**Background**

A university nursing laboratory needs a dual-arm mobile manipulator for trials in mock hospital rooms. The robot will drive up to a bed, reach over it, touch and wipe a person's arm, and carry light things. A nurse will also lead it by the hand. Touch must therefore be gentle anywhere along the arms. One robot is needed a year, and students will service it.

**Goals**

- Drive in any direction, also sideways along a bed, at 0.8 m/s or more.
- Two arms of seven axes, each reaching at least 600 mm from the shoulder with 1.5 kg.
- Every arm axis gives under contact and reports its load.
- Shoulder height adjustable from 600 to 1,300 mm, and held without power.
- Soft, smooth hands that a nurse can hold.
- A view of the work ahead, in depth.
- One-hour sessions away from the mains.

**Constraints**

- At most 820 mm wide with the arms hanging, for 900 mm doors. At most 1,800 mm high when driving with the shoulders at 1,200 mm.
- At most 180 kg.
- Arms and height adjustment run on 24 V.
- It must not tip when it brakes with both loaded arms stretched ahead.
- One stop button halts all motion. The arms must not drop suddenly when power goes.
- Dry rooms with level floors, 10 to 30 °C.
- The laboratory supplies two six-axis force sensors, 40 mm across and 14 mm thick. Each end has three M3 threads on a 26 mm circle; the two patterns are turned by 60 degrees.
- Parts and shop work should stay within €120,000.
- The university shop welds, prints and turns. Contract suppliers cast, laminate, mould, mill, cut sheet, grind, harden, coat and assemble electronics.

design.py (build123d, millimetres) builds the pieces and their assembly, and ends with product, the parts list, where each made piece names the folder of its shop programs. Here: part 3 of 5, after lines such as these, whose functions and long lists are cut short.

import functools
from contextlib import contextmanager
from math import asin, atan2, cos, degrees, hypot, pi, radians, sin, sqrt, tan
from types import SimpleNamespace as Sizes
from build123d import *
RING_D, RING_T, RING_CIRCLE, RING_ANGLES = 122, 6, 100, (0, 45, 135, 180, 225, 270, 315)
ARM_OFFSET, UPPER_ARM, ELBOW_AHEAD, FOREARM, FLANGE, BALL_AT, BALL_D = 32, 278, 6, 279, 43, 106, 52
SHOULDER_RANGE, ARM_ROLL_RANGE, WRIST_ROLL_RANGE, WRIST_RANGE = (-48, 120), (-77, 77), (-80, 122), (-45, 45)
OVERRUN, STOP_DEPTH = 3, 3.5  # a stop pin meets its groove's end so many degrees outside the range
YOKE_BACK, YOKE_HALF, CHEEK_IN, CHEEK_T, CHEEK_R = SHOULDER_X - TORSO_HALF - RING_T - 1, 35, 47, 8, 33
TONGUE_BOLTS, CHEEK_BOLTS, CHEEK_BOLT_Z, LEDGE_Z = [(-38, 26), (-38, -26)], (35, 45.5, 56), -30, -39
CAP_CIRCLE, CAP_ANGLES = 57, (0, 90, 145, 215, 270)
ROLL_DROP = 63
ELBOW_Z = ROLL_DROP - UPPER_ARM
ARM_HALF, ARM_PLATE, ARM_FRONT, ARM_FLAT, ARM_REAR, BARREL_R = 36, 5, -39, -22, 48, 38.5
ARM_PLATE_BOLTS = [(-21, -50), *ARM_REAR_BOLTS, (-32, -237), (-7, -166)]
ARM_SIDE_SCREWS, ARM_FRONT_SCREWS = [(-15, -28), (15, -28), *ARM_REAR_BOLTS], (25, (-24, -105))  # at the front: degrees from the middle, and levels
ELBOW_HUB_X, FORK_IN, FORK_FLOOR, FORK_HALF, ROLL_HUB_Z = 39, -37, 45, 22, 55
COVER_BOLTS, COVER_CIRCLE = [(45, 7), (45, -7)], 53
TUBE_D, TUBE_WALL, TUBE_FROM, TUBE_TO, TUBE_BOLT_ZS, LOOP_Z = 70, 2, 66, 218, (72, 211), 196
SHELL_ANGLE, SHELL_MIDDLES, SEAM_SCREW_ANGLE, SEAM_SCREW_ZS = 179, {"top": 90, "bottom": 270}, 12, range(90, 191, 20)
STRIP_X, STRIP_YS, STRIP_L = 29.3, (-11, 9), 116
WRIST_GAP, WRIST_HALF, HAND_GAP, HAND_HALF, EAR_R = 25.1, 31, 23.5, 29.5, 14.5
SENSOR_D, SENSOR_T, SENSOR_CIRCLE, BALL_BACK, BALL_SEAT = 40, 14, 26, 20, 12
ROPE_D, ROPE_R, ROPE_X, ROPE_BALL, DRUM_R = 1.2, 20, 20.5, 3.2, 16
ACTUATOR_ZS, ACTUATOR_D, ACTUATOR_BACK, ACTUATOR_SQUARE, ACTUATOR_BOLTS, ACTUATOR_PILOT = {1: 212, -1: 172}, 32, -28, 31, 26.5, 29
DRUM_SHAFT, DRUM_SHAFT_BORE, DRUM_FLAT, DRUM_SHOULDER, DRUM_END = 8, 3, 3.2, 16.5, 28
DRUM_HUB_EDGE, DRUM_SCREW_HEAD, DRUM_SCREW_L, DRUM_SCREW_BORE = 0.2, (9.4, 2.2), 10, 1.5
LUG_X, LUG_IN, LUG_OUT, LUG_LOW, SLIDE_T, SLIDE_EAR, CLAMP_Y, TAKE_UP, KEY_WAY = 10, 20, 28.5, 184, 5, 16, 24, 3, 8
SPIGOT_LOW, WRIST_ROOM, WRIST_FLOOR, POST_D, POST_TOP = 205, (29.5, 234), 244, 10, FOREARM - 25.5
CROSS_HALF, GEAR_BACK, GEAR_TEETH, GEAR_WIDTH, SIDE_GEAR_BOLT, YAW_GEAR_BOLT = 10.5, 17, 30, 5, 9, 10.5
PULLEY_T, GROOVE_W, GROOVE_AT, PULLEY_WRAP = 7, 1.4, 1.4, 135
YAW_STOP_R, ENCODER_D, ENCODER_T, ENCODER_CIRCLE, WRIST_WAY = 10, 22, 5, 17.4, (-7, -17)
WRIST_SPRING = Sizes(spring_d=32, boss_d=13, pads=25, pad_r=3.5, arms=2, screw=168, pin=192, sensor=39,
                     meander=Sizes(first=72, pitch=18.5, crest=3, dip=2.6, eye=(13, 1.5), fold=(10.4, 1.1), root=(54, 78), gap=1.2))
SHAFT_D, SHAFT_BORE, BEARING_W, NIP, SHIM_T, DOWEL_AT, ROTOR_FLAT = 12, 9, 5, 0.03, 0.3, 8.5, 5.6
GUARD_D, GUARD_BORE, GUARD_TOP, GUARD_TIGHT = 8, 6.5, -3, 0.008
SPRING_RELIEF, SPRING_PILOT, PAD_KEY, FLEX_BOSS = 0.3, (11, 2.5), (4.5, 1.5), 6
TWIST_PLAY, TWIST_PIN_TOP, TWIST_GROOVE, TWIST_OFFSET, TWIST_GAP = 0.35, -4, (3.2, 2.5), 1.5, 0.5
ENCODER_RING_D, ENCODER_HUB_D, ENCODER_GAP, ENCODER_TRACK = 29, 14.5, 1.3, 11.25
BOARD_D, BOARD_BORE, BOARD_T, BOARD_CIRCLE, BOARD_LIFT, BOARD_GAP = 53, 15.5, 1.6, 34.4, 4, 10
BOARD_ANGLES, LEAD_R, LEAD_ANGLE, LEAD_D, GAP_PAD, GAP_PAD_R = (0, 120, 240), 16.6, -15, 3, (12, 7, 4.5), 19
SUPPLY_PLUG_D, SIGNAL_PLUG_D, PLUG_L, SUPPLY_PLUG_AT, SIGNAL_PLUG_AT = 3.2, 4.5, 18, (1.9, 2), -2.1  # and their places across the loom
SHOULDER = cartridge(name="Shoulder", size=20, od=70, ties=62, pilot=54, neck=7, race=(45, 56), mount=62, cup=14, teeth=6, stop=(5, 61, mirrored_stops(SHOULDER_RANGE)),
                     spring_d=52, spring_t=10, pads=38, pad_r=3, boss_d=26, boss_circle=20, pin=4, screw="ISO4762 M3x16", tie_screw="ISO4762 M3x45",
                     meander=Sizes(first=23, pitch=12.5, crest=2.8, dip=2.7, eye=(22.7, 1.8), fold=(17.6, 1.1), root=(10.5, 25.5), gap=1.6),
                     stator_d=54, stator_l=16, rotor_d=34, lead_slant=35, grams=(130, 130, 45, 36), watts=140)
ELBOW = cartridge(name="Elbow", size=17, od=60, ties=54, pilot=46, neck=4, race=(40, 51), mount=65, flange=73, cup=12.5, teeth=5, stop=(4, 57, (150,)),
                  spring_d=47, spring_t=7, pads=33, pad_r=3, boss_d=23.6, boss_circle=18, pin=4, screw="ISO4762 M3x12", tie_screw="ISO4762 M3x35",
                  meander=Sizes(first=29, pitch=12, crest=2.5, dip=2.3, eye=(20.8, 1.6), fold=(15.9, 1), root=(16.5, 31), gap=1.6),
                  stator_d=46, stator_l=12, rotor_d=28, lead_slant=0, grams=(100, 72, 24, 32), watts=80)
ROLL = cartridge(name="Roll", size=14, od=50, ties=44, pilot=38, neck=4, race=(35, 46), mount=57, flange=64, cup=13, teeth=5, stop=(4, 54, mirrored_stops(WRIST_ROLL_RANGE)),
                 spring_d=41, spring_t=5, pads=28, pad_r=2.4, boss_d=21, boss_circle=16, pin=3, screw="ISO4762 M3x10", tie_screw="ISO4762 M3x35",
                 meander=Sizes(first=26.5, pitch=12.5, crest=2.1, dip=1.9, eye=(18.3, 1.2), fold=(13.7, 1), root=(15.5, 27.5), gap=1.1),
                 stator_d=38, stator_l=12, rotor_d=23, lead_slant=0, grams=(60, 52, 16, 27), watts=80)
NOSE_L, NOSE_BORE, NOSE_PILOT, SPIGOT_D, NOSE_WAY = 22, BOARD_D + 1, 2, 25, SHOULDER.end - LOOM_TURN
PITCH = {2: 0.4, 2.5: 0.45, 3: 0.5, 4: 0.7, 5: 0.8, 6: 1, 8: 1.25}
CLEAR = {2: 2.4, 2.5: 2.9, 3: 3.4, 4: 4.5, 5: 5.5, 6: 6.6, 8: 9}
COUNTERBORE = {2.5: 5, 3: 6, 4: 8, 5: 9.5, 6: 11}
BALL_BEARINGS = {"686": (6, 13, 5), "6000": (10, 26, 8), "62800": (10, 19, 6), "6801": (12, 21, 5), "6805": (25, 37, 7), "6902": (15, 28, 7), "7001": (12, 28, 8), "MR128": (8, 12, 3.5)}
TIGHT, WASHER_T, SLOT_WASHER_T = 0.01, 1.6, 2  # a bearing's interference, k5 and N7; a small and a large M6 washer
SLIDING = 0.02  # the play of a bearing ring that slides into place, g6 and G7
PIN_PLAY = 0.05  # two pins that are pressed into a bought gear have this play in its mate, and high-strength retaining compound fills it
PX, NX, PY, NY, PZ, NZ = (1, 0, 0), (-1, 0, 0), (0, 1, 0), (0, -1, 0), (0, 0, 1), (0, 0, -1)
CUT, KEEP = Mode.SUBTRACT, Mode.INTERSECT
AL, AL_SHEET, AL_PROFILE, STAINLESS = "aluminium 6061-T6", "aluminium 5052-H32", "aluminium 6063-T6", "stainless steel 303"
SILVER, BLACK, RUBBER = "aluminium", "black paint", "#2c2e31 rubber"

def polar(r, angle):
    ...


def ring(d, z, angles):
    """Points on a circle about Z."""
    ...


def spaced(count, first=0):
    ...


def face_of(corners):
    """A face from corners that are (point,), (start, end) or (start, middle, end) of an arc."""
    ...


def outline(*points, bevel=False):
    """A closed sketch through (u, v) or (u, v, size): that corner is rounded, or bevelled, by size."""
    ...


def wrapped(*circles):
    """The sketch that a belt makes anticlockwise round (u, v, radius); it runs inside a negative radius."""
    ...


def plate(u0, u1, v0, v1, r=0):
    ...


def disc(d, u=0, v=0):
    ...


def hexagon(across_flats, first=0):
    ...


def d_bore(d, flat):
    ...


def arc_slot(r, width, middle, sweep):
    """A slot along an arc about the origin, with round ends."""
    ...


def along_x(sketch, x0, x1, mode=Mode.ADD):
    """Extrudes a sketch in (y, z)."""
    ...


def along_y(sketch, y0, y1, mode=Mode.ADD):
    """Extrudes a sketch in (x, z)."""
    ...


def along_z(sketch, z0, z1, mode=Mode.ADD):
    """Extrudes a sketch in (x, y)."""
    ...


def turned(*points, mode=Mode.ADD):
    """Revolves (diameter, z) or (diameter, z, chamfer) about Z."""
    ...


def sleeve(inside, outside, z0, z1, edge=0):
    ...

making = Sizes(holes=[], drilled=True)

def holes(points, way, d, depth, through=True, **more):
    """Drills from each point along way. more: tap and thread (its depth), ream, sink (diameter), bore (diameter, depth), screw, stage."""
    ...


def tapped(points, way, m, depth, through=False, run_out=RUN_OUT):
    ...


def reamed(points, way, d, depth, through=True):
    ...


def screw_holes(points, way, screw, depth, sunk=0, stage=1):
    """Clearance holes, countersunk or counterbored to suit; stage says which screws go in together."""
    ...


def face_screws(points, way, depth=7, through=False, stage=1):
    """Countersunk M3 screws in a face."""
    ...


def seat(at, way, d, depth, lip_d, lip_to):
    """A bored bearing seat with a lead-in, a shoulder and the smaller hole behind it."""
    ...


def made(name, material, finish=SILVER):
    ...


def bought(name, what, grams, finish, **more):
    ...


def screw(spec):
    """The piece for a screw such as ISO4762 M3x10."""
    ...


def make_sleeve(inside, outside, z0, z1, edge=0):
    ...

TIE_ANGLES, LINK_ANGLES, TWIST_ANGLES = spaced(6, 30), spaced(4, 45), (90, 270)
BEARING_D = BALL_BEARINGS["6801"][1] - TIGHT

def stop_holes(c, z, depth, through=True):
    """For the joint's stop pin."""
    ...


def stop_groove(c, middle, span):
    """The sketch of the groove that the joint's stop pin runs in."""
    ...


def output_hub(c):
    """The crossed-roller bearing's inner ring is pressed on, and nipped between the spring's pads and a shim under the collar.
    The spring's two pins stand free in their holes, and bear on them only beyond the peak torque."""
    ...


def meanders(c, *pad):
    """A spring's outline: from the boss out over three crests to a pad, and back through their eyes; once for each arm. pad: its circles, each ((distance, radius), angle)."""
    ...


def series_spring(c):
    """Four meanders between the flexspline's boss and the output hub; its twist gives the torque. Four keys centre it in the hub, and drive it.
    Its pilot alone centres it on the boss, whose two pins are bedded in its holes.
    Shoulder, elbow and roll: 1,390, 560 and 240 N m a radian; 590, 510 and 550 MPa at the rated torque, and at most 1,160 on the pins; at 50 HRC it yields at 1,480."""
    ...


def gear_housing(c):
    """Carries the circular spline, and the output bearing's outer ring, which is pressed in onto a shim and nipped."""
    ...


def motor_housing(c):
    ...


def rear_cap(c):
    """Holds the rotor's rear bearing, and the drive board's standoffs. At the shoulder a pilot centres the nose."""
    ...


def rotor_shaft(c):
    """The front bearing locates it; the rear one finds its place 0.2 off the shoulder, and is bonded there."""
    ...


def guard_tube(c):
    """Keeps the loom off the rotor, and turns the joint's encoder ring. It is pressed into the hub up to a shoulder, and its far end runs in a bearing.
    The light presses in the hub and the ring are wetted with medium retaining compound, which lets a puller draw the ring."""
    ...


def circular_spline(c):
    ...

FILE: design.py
def flexspline(c):
    with BuildPart() as p:
        cup, boss, bore = c.pilot - 2.8, c.boss_circle + 6, SPRING_PILOT[0]
        turned((bore, c.boss, 0.3), (boss, c.boss), (boss, c.boss - 0.6), (cup, c.boss - 0.6), (cup, c.web), (cup - 1.2, c.web), (cup - 1.2, c.boss - 1.2), (boss, c.boss - 1.2), (boss, c.boss - FLEX_BOSS), (bore, c.boss - FLEX_BOSS))
        tapped(ring(c.boss_circle, c.boss, LINK_ANGLES), NZ, 3, FLEX_BOSS, True)
        reamed(ring(c.boss_circle, c.boss, TWIST_ANGLES), NZ, c.pin, FLEX_BOSS)
    return p.part


def wave_generator(c):
    with BuildPart() as p:
        rim = c.pilot - 4.2
        turned((0, c.spline), (rim - 9, c.spline), (rim - 9, c.spline - 0.6), (rim - 2, c.spline - 0.6), (rim - 2, c.spline), (rim, c.spline), (rim, c.web), (14.5, c.web), (14.5, c.web - 2), (0, c.web - 2))
        along_z(d_bore(SHAFT_D + 0.01, ROTOR_FLAT + 0.02), c.web - 2, c.spline, CUT)
    return p.part


def stator(c):
    """Twelve wound teeth."""
    top = c.web - 8
    with BuildPart() as p:
        sleeve(c.stator_d - 4, c.stator_d, top - c.stator_l, top)
        sleeve(c.rotor_d + 0.8, c.stator_d - 2, top - c.stator_l + 2.5, top - 2.5)
        with Locations((0, 0, top - c.stator_l / 2)), PolarLocations((c.stator_d + c.rotor_d) / 4, 12):
            Box((c.stator_d - c.rotor_d) / 2 - 2.4, c.rotor_d / 5, c.stator_l - 1)
    return p.part


def shim(name, inside, outside):
    """Peeled to suit the measured width of its bearing ring, which it leaves nipped by 0.02 to 0.045."""
    return bought(name, f"laminated shim ring {inside} x {outside} x 0.5, peels by 0.025, fitted at {SHIM_T}", 0.5, "stainless steel"), lambda c: make_sleeve(inside, outside, 0, SHIM_T)


def enter_cartridge(c):
    """Lists the pieces of one size of cartridge."""
    gear_set = f"strain wave gear set size {c.size}, outside {c.od}"
    motor = f"frameless brushless motor {c.stator_d} x {c.stator_l}, 24 V {c.watts} W"
    roller_bearing = f"sealed crossed roller bearing {c.race[0]} x {c.race[1]} x {BEARING_W}"
    gear, coil, magnets, race = c.grams
    for key, entry, build in (
            ("hub", made(f"{c.name} hub", "aluminium 7075-T6"), output_hub),
            ("spring", made(f"{c.name} spring", "alloy steel 42CrMo4", "blackened steel"), series_spring),
            ("gear_housing", made(f"{c.name} gear housing", AL), gear_housing),
            ("motor_housing", made(f"{c.name} motor housing", AL), motor_housing),
            ("rear_cap", made(f"{c.name} rear cap", AL), rear_cap),
            ("shaft", made(f"{c.name} rotor shaft", STAINLESS, "stainless steel"), rotor_shaft),
            ("guard", made(f"{c.name} guard tube", "stainless steel 304", "stainless steel"), guard_tube),
            ("circular_spline", bought(f"{c.name} circular spline", gear_set, 0.45 * gear, "steel"), circular_spline),
            ("flexspline", bought(f"{c.name} flexspline", gear_set, 0.25 * gear, "steel"), flexspline),
            ("wave_generator", bought(f"{c.name} wave generator", gear_set, 0.3 * gear, "steel"), wave_generator),
            ("stator", bought(f"{c.name} stator", motor, coil, "copper"), stator),
            ("rotor", bought(f"{c.name} rotor", motor, magnets, "blackened steel"), lambda c: make_sleeve(14.04, c.rotor_d, c.rear + 2.5, c.web - 9.5)),
            ("outer_shim", *shim(f"{c.name} outer shim", c.race[1] - 3, c.race[1] - 0.1)),
            ("inner_shim", *shim(f"{c.name} inner shim", c.race[0] + 0.1, c.race[0] + 3)),
            ("outer_race", bought(f"{c.name} bearing outer ring", roller_bearing, race / 2, "steel"), lambda c: make_sleeve(c.race[0] + 5.8, c.race[1], c.seat, -c.neck)),
            ("inner_race", bought(f"{c.name} bearing inner ring", roller_bearing, race / 2, "steel"), lambda c: make_sleeve(c.race[0], c.race[0] + 5.4, c.seat, -c.neck))):
        setattr(c, "make_" + key, entry(functools.partial(build, c)))


enter_cartridge(SHOULDER)
enter_cartridge(ELBOW)
enter_cartridge(ROLL)
ROTOR_RING_Z, ENCODER_HUB_END = ENCODER_GAP + 2 - BOARD_LIFT, -2.2 - BALL_BEARINGS["MR128"][2]


@made("Encoder hub", AL)
def make_encoder_hub():
    """Sits on the rotor shaft's end, with the rotor's encoder ring outside and the guard tube's bearing inside; z = 0 is the rear cap's face."""
    bore, end = SHAFT_D + 0.03, ENCODER_HUB_END
    with BuildPart() as p:
        turned((bore, 0.7, 0.3), (17, 0.7), (17, ROTOR_RING_Z), (ENCODER_HUB_D - 0.03, ROTOR_RING_Z), (ENCODER_HUB_D - 0.03, end, 0.3), (bore, end, 0.3))
    return p.part


# The rings have 32 and 31 pole pairs on a steel back; their field has died away 2 from the face, and the other ring's sensor lies 3.3 from it.
@bought("Rotor encoder ring", "magnetic nonius encoder ring 14.5 x 29 x 2", 6, "dark grey plastic")
def make_rotor_encoder_ring():
    return make_sleeve(ENCODER_HUB_D, ENCODER_RING_D, -2, 0)


@bought("Joint encoder ring", "magnetic nonius encoder ring 8 x 29 x 2", 7, "dark grey plastic")
def make_joint_encoder_ring():
    return make_sleeve(GUARD_D, ENCODER_RING_D, 0, 2)


@bought("Twist sensor", "linear Hall sensor 3.3 V on a flat lead", 0.2, "black plastic")
def make_twist_sensor():
    """Lies over the rim of a magnet on the spring's other end, which moves 0.2 each way at the rated torque: the field falls from 82 through 64 to 46 mT."""
    with BuildPart() as p:
        along_z(plate(-1.5, 1.5, -4.5, 1.2, 1), 0, 1.2)
    return p.part


@bought("Gap pad", "soft self-adhesive thermal gap pad 12 x 7 x 4.5, 6 W/m K", 1.2, "#8fa3b5 rubber", material="silicone")
def make_gap_pad():
    """Squeezed between the rear cap and the copper under a shoulder's bridge chip."""
    width, depth, height = GAP_PAD
    with BuildPart() as p:
        along_z(plate(-depth / 2, depth / 2, -width / 2, width / 2), 0, height)
    return p.part


@bought("Supply plug", "sleeved in-line bullet plug and socket 2 mm, 25 A, 3.2 x 18 mated", 1, "#b3231c plastic")
def make_supply_plug():
    """Plus and minus lie opposite ways round, and can't be swapped."""
    return make_sleeve(0, SUPPLY_PLUG_D, -PLUG_L / 2, PLUG_L / 2, 0.3)


@bought("Signal plug", "keyed in-line nano plug and socket, 11 poles, 1 A, 4.5 x 18 mated", 1, "black plastic")
def make_signal_plug():
    return make_sleeve(0, SIGNAL_PLUG_D, -PLUG_L / 2, PLUG_L / 2, 0.2)


@bought("Motor plug", "keyed in-line micro plug and socket, 3 poles, 3 A, 4.5 x 18 mated", 1, "black plastic")
def make_motor_plug():
    return make_sleeve(0, SIGNAL_PLUG_D, -PLUG_L / 2, PLUG_L / 2, 0.5)


@made("Drive board", "FR4", "green")
def make_drive_board():
    with BuildPart() as p:
        along_z(disc(BOARD_D) - disc(BOARD_BORE) - disc(LEAD_D, *polar(LEAD_R, LEAD_ANGLE)) - [disc(2.2, *polar(BOARD_CIRCLE / 2, a)) for a in BOARD_ANGLES], 0, BOARD_T)
    return p.part


@made("Shoulder nose", AL)
def make_shoulder_nose():
    """Covers the board. Its bore sits on the rear cap's pilot. Its spigot lies in the tongue, and the front cheek's bearing, a 6805, floats on its end."""
    c = SHOULDER
    end, spigot, bore = c.cap - NOSE_L, c.cap - NOSE_L - 14, NOSE_BORE
    with BuildPart() as p:
        turned((bore, c.cap, 0.3), (c.od, c.cap, 0.3), (c.od, end, 0.3), (SPIGOT_D + TIGHT, end), (SPIGOT_D + TIGHT, end - 6), (SPIGOT_D - SLIDING, end - 6.5), (SPIGOT_D - SLIDING, spigot, 0.5),
               (18, spigot, 0.5), (18, end + 2.5), (bore, end + 2.5))
        screw_holes(ring(c.ties, end, TIE_ANGLES), PZ, c.tie_screw, NOSE_L, sunk=NOSE_L - 5)
        holes([(-c.od / 2, 0, NOSE_WAY)], PX, 10, 9)
    return p.part


def clamp_ring(c):
    with BuildPart() as p:
        turned((c.race[0] + 7, -c.neck, 0.3), (c.flange, -c.neck, 0.3), (c.flange, -1, 0.3), (c.race[0] + 7, -1, 0.3))
        screw_holes(ring(c.mount, -1, spaced(6)), NZ, "ISO10642 M3x14", c.neck - 1)
        stop_holes(c, -1, c.neck - 1)
    return p.part


@made("Clamp ring", AL)
def make_clamp_ring():
    return clamp_ring(ELBOW)


@made("Roll clamp ring", AL)
def make_roll_clamp_ring():
    return clamp_ring(ROLL)


def hub_holes(c, place, depth, screw, stage=1):
    """Four screws and two dowels through a link into an output hub; place: the hub's face, with the link above it."""
    def at(points):
        return [(place * Pos(*p)).position for p in points]
    way = tuple(-Plane(place).z_dir)
    screw_holes(at(ring(c.pads, depth, LINK_ANGLES)), way, screw, depth, stage=stage)
    holes(at(ring(2 * DOWEL_AT, depth, (0, 180))), way, 3, depth, ream=True)


def frame(origin, x, z):
    return Location(Plane(origin, x_dir=x, z_dir=z))


# ---------------------------------------------------------------- shoulder; the origin is its centre, and x points outward
YOKE_HUB = frame((-YOKE_BACK, 0, 0), PZ, PX)
CHEEK_OUT = CHEEK_IN + CHEEK_T


@made("Yoke", AL)
def make_yoke():
    back, inside, front, rear = -YOKE_BACK, 10 - YOKE_BACK, 0.5 - CHEEK_OUT, CHEEK_IN - 1
    with BuildPart() as p:
        along_z(outline((back, front, 8), (-30, front), (-30, -rear), (inside, -rear, 6.5), (inside, 30, 6.5), (-49, 30, 4), (-39, rear - RING_T, 6.5), (YOKE_HALF, rear - RING_T), (YOKE_HALF, rear), (back, rear, 8)), -YOKE_HALF, YOKE_HALF)
        along_y(wrapped((back, -YOKE_HALF, 0), (0, 0, YOKE_HALF), (back, YOKE_HALF, 0)), front, rear, KEEP)
        along_y(disc(SHOULDER.od + 2), front, -rear, CUT)
        along_y(disc(SHOULDER.race[0] + 7), rear - RING_T, rear, CUT)
        along_x(stop_groove(SHOULDER, 90, SHOULDER_RANGE), back, back + STOP_DEPTH, CUT)
        holes([(back, 0, 0)], PX, 10, 10, sink=11)
        hub_holes(SHOULDER, YOKE_HUB, 10, "ISO10642 M4x20")
        screw_holes([(x, rear, z) for x, z, _ in ring(SHOULDER.mount, 0, spaced(6))], NY, "ISO10642 M3x12", RING_T, stage=2)
        screw_holes([(x, front, z) for x, z in TONGUE_BOLTS], PY, "ISO4762 M4x10", -rear - front, sunk=4.2, stage=3)
    return p.part


@made("Tongue", AL)
def make_tongue():
    """Holds the cartridge's nose to the yoke's front arm. Its screws have flat seats and play, so that it finds its place on the nose."""
    with BuildPart() as p:
        along_z(wrapped((0, 0, 22), (*TONGUE_BOLTS[0], 7), (*TONGUE_BOLTS[1], 7)), 0, 5)
        seat((0, 0, 5), NZ, SPIGOT_D + 0.04, 5, 10, 6)
        tapped([(x, y, 5) for x, y in TONGUE_BOLTS], NZ, 4, 5, True)
    return p.part


def cheek(hand):
    """Lies from z = 0 to its thickness, outer face up; hand says which way x points outward."""
    corners = [(-4, LEDGE_Z, 0), (66, LEDGE_Z, 0), (62, -29, 4), (0, 0, CHEEK_R)]
    along_z(wrapped(*[(hand * u, v, r) for u, v, r in corners][::hand]), 0, CHEEK_T)
    screw_holes([(hand * x, CHEEK_BOLT_Z, CHEEK_T) for x in CHEEK_BOLTS], NZ, "ISO4762 M4x12", CHEEK_T, sunk=4.2, stage=2)


def front_cheek(hand):
    with BuildPart() as p:
        cheek(hand)
        seat((0, 0, CHEEK_T), NZ, 37 - TIGHT, 7, 33, CHEEK_T)
        tapped([(hand * x, y, z) for x, y, z in ring(CAP_CIRCLE, CHEEK_T, CAP_ANGLES)], NZ, 3, CHEEK_T, True)
    return p.part


def rear_cheek(hand):
    with BuildPart() as p:
        cheek(hand)
        holes([(0, 0, CHEEK_T)], NZ, 10, CHEEK_T, sink=12)
        hub_holes(SHOULDER, Location(), CHEEK_T, "ISO10642 M4x16")
    return p.part


@made("Left front cheek", AL)
def make_left_front_cheek():
    return front_cheek(1)


@made("Right front cheek", AL)
def make_right_front_cheek():
    return front_cheek(-1)


@made("Left rear cheek", AL)
def make_left_rear_cheek():
    return rear_cheek(-1)


@made("Right rear cheek", AL)
def make_right_rear_cheek():
    return rear_cheek(1)


@made("Shoulder cap", AL)
def make_shoulder_cap():
    with BuildPart() as p:
        along_z(wrapped((0, 0, CHEEK_R), (-41, 0, 5)), 0, 3)
        turned((0, 3), (46, 3), (46, 6), (28, 14), (0, 14))
        along_z(disc(33), 0, 6, CUT)
        screw_holes(ring(CAP_CIRCLE, 3, CAP_ANGLES), NZ, "ISO10642 M3x8", 3)
    return p.part


@made("Shoulder base", AL)
def make_shoulder_base():
    """Its origin is the face of the roll joint's hub."""
    ledge, floor = ROLL_DROP + LEDGE_Z, 7
    with BuildPart() as p:
        along_z(plate(-4 - ARM_OFFSET, 66 - ARM_OFFSET, -CHEEK_OUT, CHEEK_OUT, 3), 0, ledge)
        turned((0, 0), (66, 0), (66, 2), (134, 21), (134, ledge), (0, ledge), mode=KEEP)
        for y in (-CHEEK_IN, CHEEK_IN - 11):
            along_y(plate(29.5 - ARM_OFFSET, 62 - ARM_OFFSET, ledge, ledge + 15), y, y + 11)
        along_z(disc(54), floor, ledge, CUT)
        along_z(stop_groove(ELBOW, 180, ARM_ROLL_RANGE), 0, STOP_DEPTH, CUT)
        holes([(0, 0, floor)], NZ, 10, floor, sink=12)
        hub_holes(ELBOW, Location(), floor, "ISO10642 M4x14")
        for s in (1, -1):
            tapped([(x - ARM_OFFSET, s * CHEEK_IN, ROLL_DROP + CHEEK_BOLT_Z) for x in CHEEK_BOLTS], (0, -s, 0), 4, 11, True)
    return p.part


# ---------------------------------------------------------------- upper arm; its origin is the face of the roll joint's hub
ARM_TOP, ELBOW_Y, PLATE_X = ELBOW.seat, -ELBOW_AHEAD, ARM_PLATE - ARM_HALF
ARM_FRONT_R = (ARM_HALF ** 2 + (ARM_FLAT - ARM_FRONT) ** 2) / (2 * (ARM_FLAT - ARM_FRONT))


def arm_side(front):
    """The upper arm from the side, with the scoop that the folded forearm lies in."""
    scoop = ELBOW_Y - 5
    return wrapped((front, ARM_TOP, 0), (front + 2, -149 + (scoop - front) * 1.68, 2), (scoop - 14, -151, -14), (scoop - 14, -163, -14), (ELBOW_Y, ELBOW_Z, BARREL_R),
                   (22, ELBOW_Z - BARREL_R + 8, 8), (ARM_REAR - 8, -230, 8), (ARM_REAR - 8, -42, 8), (37, ARM_TOP, 0))


def upper_arm(hand):
    def across(x0, x1):
        return sorted((hand * x0, hand * x1))
    front = face_of([(Vector(-ARM_HALF, ARM_FLAT), Vector(0, ARM_FRONT), Vector(ARM_HALF, ARM_FLAT)), (Vector(ARM_HALF, 60),), (Vector(-ARM_HALF, 60),)])
    with BuildPart() as p:
        along_x(arm_side(ARM_FRONT - 6), *across(PLATE_X, ARM_HALF))
        along_z(plate(-40, 40, -50, ARM_FLAT) - front, -127, ARM_TOP, CUT)
        along_z(disc(ELBOW.od + 0.1), -92, ARM_TOP, CUT)
        along_x(disc(ELBOW.od + 0.1, ELBOW_Y, ELBOW_Z), -ARM_HALF, ARM_HALF, CUT)
        along_x(disc(ELBOW.flange + 1, ELBOW_Y, ELBOW_Z), *across(ELBOW_HUB_X + ELBOW.seat, ARM_HALF), CUT)
        along_x(outline((-20, -80, 8.5), (35, -80, 8.5), (35, -125, 8.5), (44, -135, 8.5), (44, -176, 8.5), (0, -176, 8.5), (0, -140, 8.5), (-20, -112, 8.5)), *across(PLATE_X, ARM_HALF - 6), CUT)
        along_x(plate(2, 22, -205, -160, 8.5), *across(PLATE_X, PLATE_X + 12), CUT)  # cable way
        tapped(ring(ELBOW.mount, ARM_TOP, spaced(6, 30)), NZ, 3, 8)
        tapped([(hand * (ELBOW_HUB_X + ELBOW.seat), ELBOW_Y + y, ELBOW_Z + z) for y, z, _ in ring(ELBOW.mount, 0, spaced(6))], (-hand, 0, 0), 3, 8)
        tapped([(hand * ARM_HALF, ELBOW_Y + y, ELBOW_Z + z) for y, z in COVER_BOLTS], (-hand, 0, 0), 4, 11)
        tapped([(hand * PLATE_X, y, z) for y, z in ARM_PLATE_BOLTS], (hand, 0, 0), 3, 5.8)
        face_screws([(hand * ARM_HALF, y, z) for y, z in ARM_SIDE_SCREWS], (-hand, 0, 0))
        for angle in (270 - ARM_FRONT_SCREWS[0], 270 + ARM_FRONT_SCREWS[0]):
            x, y = polar(ARM_FRONT_R, angle)
            face_screws([(x, y + ARM_FRONT + ARM_FRONT_R, z) for z in ARM_FRONT_SCREWS[1]], (*polar(-1, angle), 0))
    return p.part


def arm_plate(hand):
    """Closes the upper arm's inner side, and carries the elbow's pivot."""
    with BuildPart() as p:
        along_x(arm_side(ARM_FLAT - 3.5), *sorted((-hand * ARM_HALF, hand * PLATE_X)))
        screw_holes([(-hand * ARM_HALF, y, z) for y, z in ARM_PLATE_BOLTS], (hand, 0, 0), "ISO10642 M3x10", ARM_PLATE)
        tapped([(-hand * ARM_HALF, ELBOW_Y, ELBOW_Z)], (hand, 0, 0), 5, ARM_PLATE, True)
    return p.part


@made("Left upper arm", AL)
def make_left_upper_arm():
    return upper_arm(1)


@made("Right upper arm", AL)
def make_right_upper_arm():
    return upper_arm(-1)


@made("Left arm plate", AL)
def make_left_arm_plate():
    return arm_plate(1)


@made("Right arm plate", AL)
def make_right_arm_plate():
    return arm_plate(-1)


@made("Elbow pivot", STAINLESS, "stainless steel")
def make_elbow_pivot():
    """Its screw has a flat seat and 0.25 of play each way, so that it finds its place in the fork's bearing."""
    with BuildPart() as p:
        foot = FORK_BACK + ARM_HALF
        turned((0, foot), (SHAFT_D - 0.01, foot, 0.3), (SHAFT_D - 0.01, 0), (14.6, 0), (14.6, 1, 0.3), (0, 1))
        screw_holes([(0, 0, 1)], NZ, "ISO4762 M5x10", 1 - foot, sunk=4)
    return p.part


@made("Elbow cover", AL)
def make_elbow_cover():
    """Stands on the upper arm at z = 0, and shields the cable where it leaves the elbow."""
    under, top = ELBOW_HUB_X + CHEEK_T + 2 - ARM_HALF, ELBOW_HUB_X + CHEEK_T + 10 - ARM_HALF
    with BuildPart() as p:
        along_z(wrapped((0, 0, CHEEK_R), (46, -9, 6), (46, 9, 6)), 0, top)
        chamfer(p.edges().group_by(Axis.Z)[-1], 2)
        along_z(disc(2 * BARREL_R + 2) + plate(-40, 30, -40, 40), 0, under, CUT)
        along_z(disc(44), under, top - 2, CUT)
        face_screws(ring(COVER_CIRCLE, top, spaced(4, 45)), NZ, top - under, True)
        screw_holes([(x, y, top) for x, y in COVER_BOLTS], NZ, "ISO4762 M4x25", top, sunk=4.4)
    return p.part


# ---------------------------------------------------------------- forearm; its origin lies on the elbow axis, and z points to the wrist
FORK_HUB = frame((ELBOW_HUB_X, 0, 0), PY, PX)
ROLL_HUB = frame((0, 0, ROLL_HUB_Z), PY, NZ)
FORK_OUT, FORK_BACK = ELBOW_HUB_X + CHEEK_T, FORK_IN - 7


@made("Elbow fork", AL)
def make_elbow_fork():
    with BuildPart() as p:
        along_y(outline((FORK_BACK, -CHEEK_R), (FORK_IN, -CHEEK_R), (FORK_IN, FORK_FLOOR, 6.5), (ELBOW_HUB_X, FORK_FLOOR, 6.5), (ELBOW_HUB_X, -CHEEK_R), (FORK_OUT, -CHEEK_R),
                        (FORK_OUT, 44, 5), (33, ROLL_HUB_Z, 5), (-32, ROLL_HUB_Z, 5), (FORK_BACK, 44, 5)), -CHEEK_R, CHEEK_R)
        along_x(wrapped((0, 0, CHEEK_R), (FORK_HALF, 42, 0), (FORK_HALF, ROLL_HUB_Z, 0), (-FORK_HALF, ROLL_HUB_Z, 0), (-FORK_HALF, 42, 0)), FORK_BACK, FORK_OUT, KEEP)
        along_x(plate(-40, 40, -40, 42) - outline((-27, -27, 16), (27, -27, 16), (27, 16), (FORK_HALF, 42), (-FORK_HALF, 42), (-27, 16)), FORK_BACK, FORK_IN, CUT)
        along_x(plate(-4.5, 4.5, -3.5, 44, 3.4), ELBOW_HUB_X - 7, FORK_OUT, CUT)  # cable way, with room for the loom's plugs
        along_z(stop_groove(ROLL, 90, WRIST_ROLL_RANGE), ROLL_HUB_Z - STOP_DEPTH, ROLL_HUB_Z, CUT)
        seat((FORK_BACK, 0, 0), PX, BEARING_D, BEARING_W, 18, 7)
        holes([(0, 0, FORK_FLOOR)], PZ, 10, ROLL_HUB_Z - FORK_FLOOR, sink=13)
        hub_holes(ELBOW, FORK_HUB, CHEEK_T, "ISO10642 M4x16")
        hub_holes(ROLL, ROLL_HUB, ROLL_HUB_Z - FORK_FLOOR, "ISO10642 M4x18", 2)
        for t in (1, -1):
            face_screws([(s * 4.5, t * FORK_HALF, (FORK_FLOOR + ROLL_HUB_Z) / 2) for s in (1, -1)], (0, -t, 0), stage=2)
    return p.part


def tube_points(z, angles=spaced(4, 45)):
    return [((*polar(TUBE_D / 2, a), z), (*polar(-1, a), 0)) for a in angles]


TUBE_IN, STRIP_Z = TUBE_D - 2 * TUBE_WALL, (SEAM_SCREW_ZS[0] + SEAM_SCREW_ZS[-1]) / 2
COLLAR_Z = ROLL_HUB_Z - ROLL.seat
LOOP_FROM, LOOP_BEND = Vector(0, TUBE_D / 2 - 3.5, LOOP_Z - 1.7), Vector(0, 78, LOOP_Z + 31)  # the loop stays slack with the hand pitched down to its stop
LOOP_D, LOOP_SCREW_Z = 9, LOOP_Z - 14


@made("Forearm collar", AL)
def make_forearm_collar():
    with BuildPart() as p:
        turned((ROLL.od + 0.1, COLLAR_Z, 0.3), (TUBE_D, COLLAR_Z, 1), (TUBE_D, TUBE_FROM), (TUBE_IN, TUBE_FROM), (TUBE_IN, COLLAR_Z + 13, 0.5), (ROLL.od + 0.1, COLLAR_Z + 13, 0.3))
        tapped(ring(ROLL.mount, COLLAR_Z, spaced(6, 90)), PZ, 3, 7.5)
        for at, way in tube_points(TUBE_BOLT_ZS[0]):
            tapped([Vector(at) + Vector(way) * TUBE_WALL], way, 3, 8.1, True)
    return p.part


def shell(middle):
    """Half the forearm, rolled from sheet, about the angle middle. It is screwed onto the collar, and then onto the wrist fork."""
    revolve(Rot(0, 0, middle - SHELL_ANGLE / 2) * (Plane.XZ * plate(TUBE_IN / 2, TUBE_D / 2, TUBE_FROM, TUBE_TO)), Axis.Z, SHELL_ANGLE)
    for stage, z in enumerate(TUBE_BOLT_ZS, 1):
        for at, way in tube_points(z, (middle - 45, middle + 45)):
            screw_holes([at], way, "ISO7380 M3x6", TUBE_WALL + 0.2, stage=stage)


@made("Forearm top shell", AL_SHEET)
def make_forearm_top_shell():
    with BuildPart() as p:
        shell(SHELL_MIDDLES["top"])
        holes([(0, TUBE_D / 2, LOOP_Z)], NY, 14, TUBE_WALL + 2)
        tapped([(0, TUBE_D / 2, LOOP_SCREW_Z)], NY, 3, TUBE_WALL + 0.1, True)
        for at, way in tube_points(CLAMP_Z, (45, 135)):
            holes([at], way, KEY_WAY, TUBE_WALL + 0.5)  # a key reaches the rope slide's upper clamp screw
    return p.part


@made("Forearm bottom shell", AL_SHEET)
def make_forearm_bottom_shell():
    """Goes on last, and lays the boards, plugs and rope slides open."""
    with BuildPart() as p:
        shell(SHELL_MIDDLES["bottom"])
        for angle in (-SEAM_SCREW_ANGLE, 180 + SEAM_SCREW_ANGLE):
            screw_holes([(*polar(TUBE_D / 2, angle), z) for z in SEAM_SCREW_ZS], (*polar(-1, angle), 0), "ISO10642 M2.5x5", TUBE_WALL + 0.2, stage=3)
    return p.part


@made("Seam strip", AL)
def make_seam_strip():
    """Bonded into the top shell, it backs a seam and takes the bottom shell's screws."""
    with BuildPart() as p:
        along_z(disc(TUBE_IN) & plate(STRIP_X, TUBE_D, *STRIP_YS), -STRIP_L / 2, STRIP_L / 2)
        tapped([(*polar(TUBE_IN / 2, -SEAM_SCREW_ANGLE), z - STRIP_Z) for z in SEAM_SCREW_ZS], (*polar(-1, -SEAM_SCREW_ANGLE), 0), 2.5, 3.5, True)
    return p.part

@made("Loop clamp", "PA12", "#e2dfd8 plastic")
def make_loop_clamp():
    """Grips the braided loop where it leaves the forearm."""
    top = TUBE_D / 2 + 6
    with BuildPart() as p:
        along_y(plate(-8, 8, LOOP_SCREW_Z - 6, LOOP_Z + 13, 5), top - 8, top)
        along_z(disc(TUBE_D), TUBE_FROM, TUBE_TO, CUT)
        extrude(Plane(LOOP_FROM, z_dir=LOOP_BEND - LOOP_FROM) * disc(LOOP_D), amount=30, mode=CUT)
        screw_holes([(0, top, LOOP_SCREW_Z)], NY, "ISO10642 M3x8", 6.1)
    return p.part


ENCODER_ANGLES, CLAMP_Z = (45, 225), sum(ACTUATOR_ZS.values()) / 2
JACKS = [(s * (LUG_X + SLIDE_T / 2), t * CLAMP_Y) for s in (1, -1) for t in (1, -1)]
JACK_SCREW, JACK_HEAD_Z = "ISO4762 M3x35", CLAMP_Z + SLIDE_EAR / 2 + 35
PITCH_ENCODER, YAW_ENCODER = frame((WRIST_HALF, 0, FOREARM), PZ, PX), frame((0, HAND_HALF, 0), PZ, PY)


def encoder_threads(place, depth):
    tapped([(place * Pos(*p)).position for p in ring(ENCODER_CIRCLE, 0, ENCODER_ANGLES)], tuple(-Plane(place).z_dir), 2, depth, True)


def rope_slant(s):
    """How far the ropes of that side spread from drum to pulley, in degrees."""
    return degrees(asin((ROPE_R - DRUM_R) / (FOREARM - ACTUATOR_ZS[s])))


@made("Wrist fork", AL)
def make_wrist_fork():
    """Two lugs carry the rope slides. The post on its floor is the pitch stop."""
    (room_x, room_top), floor_t = WRIST_ROOM, WRIST_FLOOR - WRIST_ROOM[1]
    with BuildPart() as p:
        along_z(disc(TUBE_D), TUBE_TO, FOREARM + 16)
        along_x(wrapped((-36, TUBE_TO, 0), (36, TUBE_TO, 0), (36, 228, 0), (0, FOREARM, 16), (-36, 228, 0)), -40, 40, KEEP)
        for s in (1, -1):
            along_y(outline((s * WRIST_HALF, 300), (s * WRIST_HALF, 246), (s * 40, 246), (s * 40, 300)), -40, 40, CUT)
            along_z(disc(TUBE_IN) & plate(-40, 40, *sorted((s * LUG_IN, s * 40))), SPIGOT_LOW, TUBE_TO)
            along_z(plate(-LUG_X, LUG_X, *sorted((s * LUG_IN, s * LUG_OUT))), LUG_LOW, SPIGOT_LOW)
        along_z(plate(-room_x, room_x, -LUG_IN, LUG_IN, 6.5), TUBE_TO, room_top, CUT)
        along_z(plate(-WRIST_GAP, WRIST_GAP, -45, 45) - disc(POST_D), WRIST_FLOOR, 300, CUT)
        along_z(disc(POST_D), POST_TOP, 300, CUT)
        holes([(*WRIST_WAY, WRIST_FLOOR)], NZ, 6, floor_t)  # cable way
        encoder_threads(PITCH_ENCODER, WRIST_HALF - WRIST_GAP)
        for s in (1, -1):
            seat((s * WRIST_HALF, 0, FOREARM), (-s, 0, 0), 13 - TIGHT, 5, 10.5, WRIST_HALF - WRIST_GAP)
            rope_y = round(ROPE_R - (FOREARM - WRIST_FLOOR + floor_t / 2) * tan(radians(rope_slant(s))) - 0.7, 1)
            holes([(s * (ROPE_X + t * GROOVE_AT), s * t * rope_y, WRIST_FLOOR) for t in (1, -1)], NZ, 4.2, floor_t)  # the ropes' balls pass
            tapped([(LUG_X, s * CLAMP_Y, CLAMP_Z)], NX, 4, 2 * LUG_X, True)
        for d, down_to in ((COUNTERBORE[3], JACK_HEAD_Z - TAKE_UP - 0.5), (CLEAR[3], SPIGOT_LOW + 9)):  # a key reaches the jack screws from the wrist's gap
            holes([(*spot, WRIST_FLOOR) for spot in JACKS], NZ, d, WRIST_FLOOR - down_to, False)
        tapped([(*spot, SPIGOT_LOW) for spot in JACKS], PZ, 3, 9, True)
        for at, way in tube_points(TUBE_BOLT_ZS[1]):
            tapped([Vector(at) + Vector(way) * TUBE_WALL], way, 3, 6.5, True)
    return p.part


# The actuators' pieces have their origin in the middle of the forearm; Z points outward along the shaft, and Y to the wrist.
WRIST_DRIVE = "flat brushless servo actuator 32 x 44, 24 V 20 W, with absolute encoder, hollow D-shaft tapped M4 and strain wave gear 100:1, 3.2 N m, 4.8 peak, 500 N on the shaft"
ACTUATOR_SCREWS = [(s * ACTUATOR_BOLTS / 2, t * ACTUATOR_BOLTS / 2) for s in (1, -1) for t in (1, -1)]
OUTLET_X, OUTLET_Y, DRUM_SEAT, DRUM_FACE = -ACTUATOR_SQUARE / 2 - 2.5, 9, GEAR_BACK + PULLEY_T - BALL_BEARINGS["62800"][2], GEAR_BACK + PULLEY_T
DRUM_HUB_D, DRUM_SCREW_Z = BALL_BEARINGS["62800"][0] + TIGHT, DRUM_END - DRUM_SCREW_HEAD[1]


@bought("Wrist actuator", WRIST_DRIVE, 160, BLACK)
def make_wrist_actuator():
    half = ACTUATOR_SQUARE / 2
    with BuildPart() as p:
        turned((0, ACTUATOR_BACK), (ACTUATOR_D, ACTUATOR_BACK, 0.8), (ACTUATOR_D, -8), (ACTUATOR_PILOT - 0.02, -8), (ACTUATOR_PILOT - 0.02, LUG_X + SLIDE_T + 1, 0.5), (0, LUG_X + SLIDE_T + 1))
        along_z(plate(-half, half, -half, half, 1), -8, LUG_X)
        along_z(plate(OUTLET_X - 1.5, -half, OUTLET_Y, OUTLET_Y + 5), -4.5, 4.5)
        along_z(disc(DRUM_SHAFT_BORE), ACTUATOR_BACK, 0, CUT)
        along_z(disc(10.6), 0, GEAR_BACK, CUT)
        tapped([(x, y, LUG_X) for x, y in ACTUATOR_SCREWS], NZ, 3, 8)
    return p.part


@bought("Wrist actuator shaft", WRIST_DRIVE, 12, "steel")
def make_wrist_actuator_shaft():
    slip, end = DRUM_SHAFT - 0.02, DRUM_SCREW_Z - 0.3
    with BuildPart() as p:
        turned((DRUM_SHAFT_BORE, 0.1), (10.5, 0.1), (10.5, DRUM_SHOULDER), (slip, DRUM_SHOULDER), (slip, end, 0.3), (DRUM_SHAFT_BORE, end))
        along_z(plate(DRUM_FLAT, DRUM_SHAFT, -DRUM_SHAFT, DRUM_SHAFT), DRUM_SHOULDER, end, CUT)
        tapped([(0, 0, end)], NZ, 4, DRUM_SCREW_L + 1)
    return p.part


@bought("Drum screw", "vented flanged button screw ISO 7380-2 M4 x 10, bore 1.5", 1.2, "stainless steel",
        threads=[{"male": True, "d": 4, "pitch": PITCH[4], "from": [0, 0, 0], "to": [0, 0, -DRUM_SCREW_L]}])
def make_drum_screw():
    """Clamps the wrist spring's hub against the shaft's shoulder with 2.5 kN. The twist sensor's lead passes through it."""
    flange, high = DRUM_SCREW_HEAD
    with BuildPart() as p:
        turned((DRUM_SCREW_BORE, -DRUM_SCREW_L), (4, -DRUM_SCREW_L, 0.5), (4, 0), (flange, 0), (flange, 0.8), (6.8, 0.8), (3.6, high), (DRUM_SCREW_BORE, high))
        along_z(hexagon(2.5), high - 1.6, high, CUT)
    return p.part


@made("Rope slide", "aluminium 7075-T6")
def make_rope_slide():
    """Carries an actuator on the fork's lugs. Two jack screws push it back to tension both its ropes, and two screws in slots then clamp it."""
    edge, ear, top = ACTUATOR_SQUARE / 2 + 2.5, CLAMP_Z - ACTUATOR_ZS[-1], LUG_X + SLIDE_T
    half = [(edge, -edge, 3), (edge, ear - SLIDE_EAR / 2, 3.2), (LUG_OUT, ear - SLIDE_EAR / 2, 1), (LUG_OUT, ear + SLIDE_EAR / 2, 1), (edge, ear + SLIDE_EAR / 2, 1), (edge - 8, edge, 3.2)]
    with BuildPart() as p:
        along_z(outline(*half, *[(-x, *rest) for x, *rest in half[::-1]]), LUG_X, top)
        with BuildSketch(Plane.XY.offset(LUG_X)), Locations([(s * CLAMP_Y, ear) for s in (1, -1)]):
            SlotCenterToCenter(2 * TAKE_UP, CLEAR[4], 90)
        extrude(amount=SLIDE_T, mode=CUT)
        seat((0, 0, top), NZ, ACTUATOR_PILOT, SLIDE_T, 10, SLIDE_T + 1)
        screw_holes([(x, y, top) for x, y in ACTUATOR_SCREWS], NZ, "ISO10642 M3x12", SLIDE_T)
    return p.part


def grooved_wheel(r, ends, *bore):
    """A wheel for two ropes; bore: its profile, from the top down. Each rope is laid into its groove from outside, and its swaged ball into a pocket at one of the angles ends."""
    rim, root, middle = 2 * (r + ROPE_D), 2 * r - ROPE_D, PULLEY_T / 2
    grooves = [(d, middle + s * GROOVE_AT + t * GROOVE_W / 2) for s in (-1, 1) for d, t in ((rim, -1), (root, -1), (root, 1), (rim, 1))]
    turned((rim, 0), *grooves, (rim, PULLEY_T), *bore)
    for s, angle in zip((1, -1), ends):
        holes(ring(rim, middle + s * GROOVE_AT, [angle]), (*polar(-1, angle), 0), ROPE_BALL + 0.1, ROPE_D + ROPE_BALL / 2 - 0.3, False)


PULLEY_ENDS, DRUM_ENDS = (PULLEY_WRAP, 180 - PULLEY_WRAP), (-PULLEY_WRAP, 180 + PULLEY_WRAP)


@made("Rope drum", "aluminium 7075-T6")
def make_rope_drum():
    """Runs on a bearing on the spring's hub, and is turned by the spring alone."""
    c, (_, outside, width) = WRIST_SPRING, BALL_BEARINGS["62800"]
    with BuildPart() as p:
        grooved_wheel(DRUM_R, DRUM_ENDS, (outside - TIGHT, PULLEY_T, 0.3), (outside - TIGHT, PULLEY_T - width), (outside - 3, PULLEY_T - width), (outside - 3, 0, 0.3))
        tapped(ring(c.pads, PULLEY_T, spaced(c.arms, c.screw)), NZ, 2.5, PULLEY_T, True)
        reamed(ring(c.pads, PULLEY_T, spaced(c.arms, c.pin)), NZ, 3, PULLEY_T)
    return p.part


WRIST_SENSOR_Z = DRUM_FACE + 1 + TWIST_GAP


@made("Wrist spring", "alloy steel 42CrMo4", "blackened steel")
def make_wrist_spring():
    """Two meanders between the shaft's flat and the drum; a tab on the boss holds the twist sensor over a magnet on the drum.
    200 N m a radian: the rated 3.2 N m twist it by 0.9 degrees, which is 0.2 at the magnet, with 600 MPa; 900 at the peak.
    Its hub reaches through the drum's bearing, is bonded on 9 of the shaft, and is clamped against the shaft's shoulder, whose friction takes 1.7 N m.
    The bond alone would bear 3.8 MPa at the rated torque and 5.7 at the peak; the flat alone 190 and 280."""
    c, under = WRIST_SPRING, DRUM_FACE + SPRING_RELIEF
    screw_pad, pin_pad = ((c.pads / 2, c.pad_r), c.screw), ((c.pads / 2, c.pad_r - 0.5), c.pin)
    sketch = meanders(c, screw_pad, pin_pad, ((c.pads / 2, c.pad_r - 0.2), c.screw))
    with BuildPart() as p:
        along_z(sketch, under, DRUM_END)
        along_z(Rot(0, 0, c.sensor) * plate(DRUM_SHAFT / 2 + 1, c.pads / 2 - 2.2, -1, 1), under, WRIST_SENSOR_Z)
        along_z(disc(DRUM_HUB_D + 2), DRUM_FACE, under)
        if making.drilled:
            sleeve(0, DRUM_HUB_D, DRUM_SHOULDER, DRUM_FACE + DRUM_HUB_EDGE, DRUM_HUB_EDGE)
        else:
            along_z(disc(DRUM_HUB_D + 0.2), DRUM_SHOULDER, DRUM_FACE)
        for turn in spaced(c.arms):
            along_z(wrapped(*[(*polar(distance, angle + turn), r - 0.4) for (distance, r), angle in (screw_pad, pin_pad)]), DRUM_FACE, under)
        along_z(d_bore(DRUM_SHAFT + 0.04, DRUM_FLAT + 0.03), DRUM_SHOULDER, DRUM_END, CUT)
        along_z(disc(DRUM_SCREW_HEAD[0] + 0.6), DRUM_SCREW_Z, DRUM_END, CUT)
        screw_holes(ring(c.pads, DRUM_END, spaced(c.arms, c.screw)), NZ, "ISO10642 M2.5x10", DRUM_END - DRUM_FACE)
        holes(ring(c.pads, DRUM_END, spaced(c.arms, c.pin)), NZ, 3, DRUM_END - DRUM_FACE, ream=True)
    return p.part


# ---------------------------------------------------------------- wrist and hand; their origin is the wrist's centre
def mitre_teeth(bore, back):
    """A mitre gear of module 1 whose cone has its tip at the origin; it has a tooth space at +x."""
    pitch_r = GEAR_TEETH / 2
    small = 1 - GEAR_WIDTH / hypot(pitch_r, pitch_r)

    def on_cone(height, share=1, across=0):
        """A point so high above the pitch cone, at the teeth's large end or at a share of its distance."""
        return Vector(pitch_r + height / sqrt(2), across, pitch_r - height / sqrt(2)) * share

    rim = [(2 * v.X, v.Z) for v in (on_cone(-2, small), on_cone(1, small), on_cone(1))]
    hub_d = 2 * (2 * pitch_r - GEAR_BACK)
    turned((bore, CROSS_HALF + 1, 0.3), (14, CROSS_HALF + 1), (14, rim[0][1]), *rim, (hub_d, GEAR_BACK), *[(hub_d, back)] * (back > GEAR_BACK), (bore, back, 0.3))
    flank = [(-1.25, 0.5), (-0.6, 0.62), (0, 0.82), (0.6, 1.09), (1.2, 1.41)]  # heights, and half the space's width with backlash
    sections = [Face(Wire.make_polygon([on_cone(h, share, s * w) for s in (1, -1) for h, w in flank[::s]])) for share in (0.7, 1.05)]
    space = Solid.make_loft([section.outer_wire() for section in sections], True)
    add([Rot(0, 0, a) * space for a in spaced(GEAR_TEETH)], mode=CUT)


@bought("Side gear", "steel mitre gear, module 1, 30 teeth, bore 8, without hub, drilled to order", 17, "steel")
def make_side_gear():
    with BuildPart() as p:
        mitre_teeth(8, GEAR_BACK)
        tapped(ring(2 * SIDE_GEAR_BOLT, GEAR_BACK, (0, 180)), NZ, 3, 4.5, True)
        reamed(ring(2 * SIDE_GEAR_BOLT, GEAR_BACK, (90, 270)), NZ, 3, 4.5)
    return p.part


@bought("Yaw gear", "steel mitre gear, module 1, 30 teeth, bore 6.5, with hub, drilled to order", 42, "steel")
def make_yaw_gear():
    with BuildPart() as p:
        mitre_teeth(6.5, HAND_GAP)
        tapped(ring(2 * YAW_GEAR_BOLT, HAND_GAP, (0, 180)), NZ, 3, 6.8)
        reamed(ring(2 * YAW_GEAR_BOLT, HAND_GAP, (90, 270)), NZ, 3, 6.6, False)
    return p.part


@bought("Wrist bush", "flanged plain bearing 6 x 8 x 6, polymer", 0.3, "black plastic")
def make_wrist_bush():
    with BuildPart() as p:
        turned((6.04, -5), (8.04, -5), (8.04, 0), (12, 0), (12, 0.95), (6.04, 0.95))
    return p.part


@made("Idler pulley", AL)
def make_idler_pulley():
    """Idles on the pitch pin with its side gear."""
    with BuildPart() as p:
        grooved_wheel(ROPE_R, PULLEY_ENDS, (8, PULLEY_T, 0.3), (8, 0, 0.3))
        screw_holes(ring(2 * SIDE_GEAR_BOLT, PULLEY_T, (0, 180)), NZ, "ISO10642 M3x12", PULLEY_T)
        reamed(ring(2 * SIDE_GEAR_BOLT, PULLEY_T, (90, 270)), NZ, 3 + PIN_PLAY, PULLEY_T)
    return p.part


@made("Wrist cross", AL)
def make_wrist_cross():
    back, low = 0.5 - HAND_GAP, -YAW_STOP_R - 3
    with BuildPart() as p:
        along_x(outline((CROSS_HALF, -7, 2), (CROSS_HALF, 7, 2), (back, 7, 2), (back, low, 1), (-14, low, 2), (-7, -7, 6.5)), -CROSS_HALF, CROSS_HALF)
        reamed([(CROSS_HALF, 0, 0)], NX, 6, 2 * CROSS_HALF)
        reamed([(0, back, 0)], PY, 6, CROSS_HALF - back)
        reamed([(0, back, -YAW_STOP_R)], PY, 4, 7, False)
    return p.part


@made("Hand yoke", AL)
def make_hand_yoke():
    """Its ears are waisted, and pass the fork's cheeks and the ropes with pitch and yaw both at their stops. Their rims meet the pitch stop's post."""
    floor, ear = FLANGE - 8, HAND_HALF - HAND_GAP
    half = [(12.5, 17.5, -5.5), (18, 29.4, -5.5), (20, floor, 0), (20, FLANGE, 0)]
    with BuildPart() as p:
        along_x(outline((-HAND_HALF, -15), (-HAND_GAP, -15), (-HAND_GAP, floor, 4.5), (HAND_GAP, floor, 4.5), (HAND_GAP, -15), (HAND_HALF, -15), (HAND_HALF, FLANGE, 5), (-HAND_HALF, FLANGE, 5)), -20, 20)
        along_y(wrapped((0, 0, EAR_R), *half, *[(-x, *rest) for x, *rest in half[::-1]]), -HAND_HALF, HAND_HALF, KEEP)
        along_y(arc_slot(YAW_STOP_R, 4.4, 270, 2 * (WRIST_RANGE[1] + OVERRUN - 1)), -HAND_HALF, -HAND_GAP, CUT)  # the yaw stop
        for s in (1, -1):
            seat((0, s * HAND_HALF, 0), (0, -s, 0), 13 - TIGHT, 5, 10.5, ear)
        screw_holes(ring(SENSOR_CIRCLE, floor, spaced(3, 90)), PZ, "ISO10642 M3x12", 8)
        screw_holes([(0, HAND_HALF, s * YAW_GEAR_BOLT) for s in (1, -1)], NY, "ISO10642 M3x12", ear, stage=2)
        reamed([(s * YAW_GEAR_BOLT, HAND_HALF, 0) for s in (1, -1)], NY, 3 + PIN_PLAY, ear)
        encoder_threads(YAW_ENCODER, ear)
    return p.part


@bought("Wrist encoder", "absolute magnetic encoder 22 x 5 for a diametral magnet on the axis, 14 bits, 3.3 V", 4, SILVER)
def make_wrist_encoder():
    with BuildPart() as p:
        turned((8, 0), (ENCODER_D, 0), (ENCODER_D, ENCODER_T, 0.4), (0, ENCODER_T), (0, 2.5), (8, 2.5))
        screw_holes(ring(ENCODER_CIRCLE, ENCODER_T, ENCODER_ANGLES), NZ, "ISO10642 M2x10", ENCODER_T)
    return p.part


@bought("Encoder magnet", "diametrally magnetised disc magnet 4 x 2", 0.2, "steel")
def make_encoder_magnet():
    """Its poles lie across the pin, at any angle: the encoder is zeroed at the joint's stop."""
    return make_sleeve(0, 4, 0, 2, 0.15)


@bought("Force sensor", "six-axis force-torque sensor 40 x 14", 50, "stainless steel")
def make_force_sensor():
    with BuildPart() as p:
        turned((0, 0), (SENSOR_D, 0, 0.4), (SENSOR_D, 10), (36, 10), (36, 11), (SENSOR_D - 1, 11), (SENSOR_D - 1, SENSOR_T, 0.4), (0, SENSOR_T))
        along_y(disc(9, 0, 5), 15, 30)
        tapped(ring(SENSOR_CIRCLE, 0, spaced(3, 90)), PZ, 3, 5.5)
        tapped(ring(SENSOR_CIRCLE, SENSOR_T, spaced(3, 30)), NZ, 3, 5.5)
    return p.part


STEM_L, STEM_END = BALL_AT - BALL_BACK - FLANGE - SENSOR_T, BALL_AT + BALL_SEAT - FLANGE - SENSOR_T


@made("Ball stem", AL, "white paint")
def make_ball_stem():
    with BuildPart() as p:
        turned((0, 0), (38, 0, 0.5), (38, STEM_L, 1.5), (12, STEM_L), (12, STEM_END, 0.5), (0, STEM_END))
        screw_holes(ring(SENSOR_CIRCLE, STEM_L, spaced(3, 30)), NZ, "ISO4762 M3x25", STEM_L, sunk=STEM_L - 21)
        tapped([(0, 0, STEM_END)], NZ, 5, 12)
    return p.part


@made("Ball", "rubber NR", "#232327 rubber")
def make_ball():
    with BuildPart() as p:
        Sphere(BALL_D / 2)
        along_z(disc(BALL_D), -BALL_D, -BALL_BACK, CUT)
        along_z(disc(12.04), -BALL_D, BALL_SEAT, CUT)
        along_z(disc(16), BALL_SEAT, BALL_D, CUT)
    return p.part


@made("Ball plug", "rubber NR", "#232327 rubber")
def make_ball_plug():
    """Closes the hole over the ball's screw, flush with the ball."""
    with BuildPart() as p:
        Sphere(BALL_D / 2)
        along_z(disc(15.96), BALL_SEAT + 4.5, BALL_D, KEEP)
    return p.part


@made("Ball washer", "stainless steel 304", "stainless steel")
def make_ball_washer():
    with BuildPart() as p:
        along_z(disc(15.4), 0, 1.5)
        screw_holes([(0, 0, 1.5)], NZ, "ISO7380 M5x10", 1.5)
    return p.part


# ---------------------------------------------------------------- putting it together
# Screws, nuts and rods are set with medium thread locker, but for those in acrylic and the batteries' nuts. "glue" is retaining compound on round metal seats,
# epoxy under magnets, sensors and seam strips, rubber cement on balls and plugs, solvent cement on acrylic, and their own adhesive on buffers, tapes and gap pads.
PLACES, BODIES, JOINS, JOINTS, COUPLES, DRIVES, TOOLS, CABLES, WHEELS = {}, {"base": []}, [], [], [], [], [], [], []
ORDER = []
bench = [ORDER]  # the steps of the groups that are being built, innermost last


def point(at, p=(0, 0, 0)):
    return [round(v, 3) for v in (at * Pos(*p)).position]


def heading(at, way):
    return [round(v, 5) for v in (at * Pos(*way)).position - at.position]


def place(make, at, body):
    """Enters a copy, and gives its name."""
    PLACES.setdefault(make.title, []).append(at)
    BODIES.setdefault(body, []).append(copy := f"{make.title}-{len(PLACES[make.title])}")
    return copy


def step(copies, at=None, way=None, travel=0, **more):
    """They come from way, in the coordinates of at."""
    bench[-1].append({"put": list(copies), **({"from": heading(at, way), "travel": travel} if way else {}), **more})


def put(make, at, body, way=None, travel=0, **more):
    step([copy := place(make, at, body)], at, way, travel, **more)
    return copy


@contextmanager
def group(name, at, way, travel, **more):
    """What is put meanwhile is built aside, and then goes in as one."""
    bench.append([])
    yield
    steps = bench.pop()
    bench[-1].append({"group": name, "steps": steps})
    step(["@" + name], at, way, travel, **more)


def drive_screws(spec, at, points, way, body, **more):
    """Screws with their heads at points, pointing along way."""
    back = tuple(-v for v in way)
    step([place(screw(spec), at * Location(Plane(p, z_dir=back)), body) for p in points], at, back, float(spec.split("x")[1]) + 8, **more)
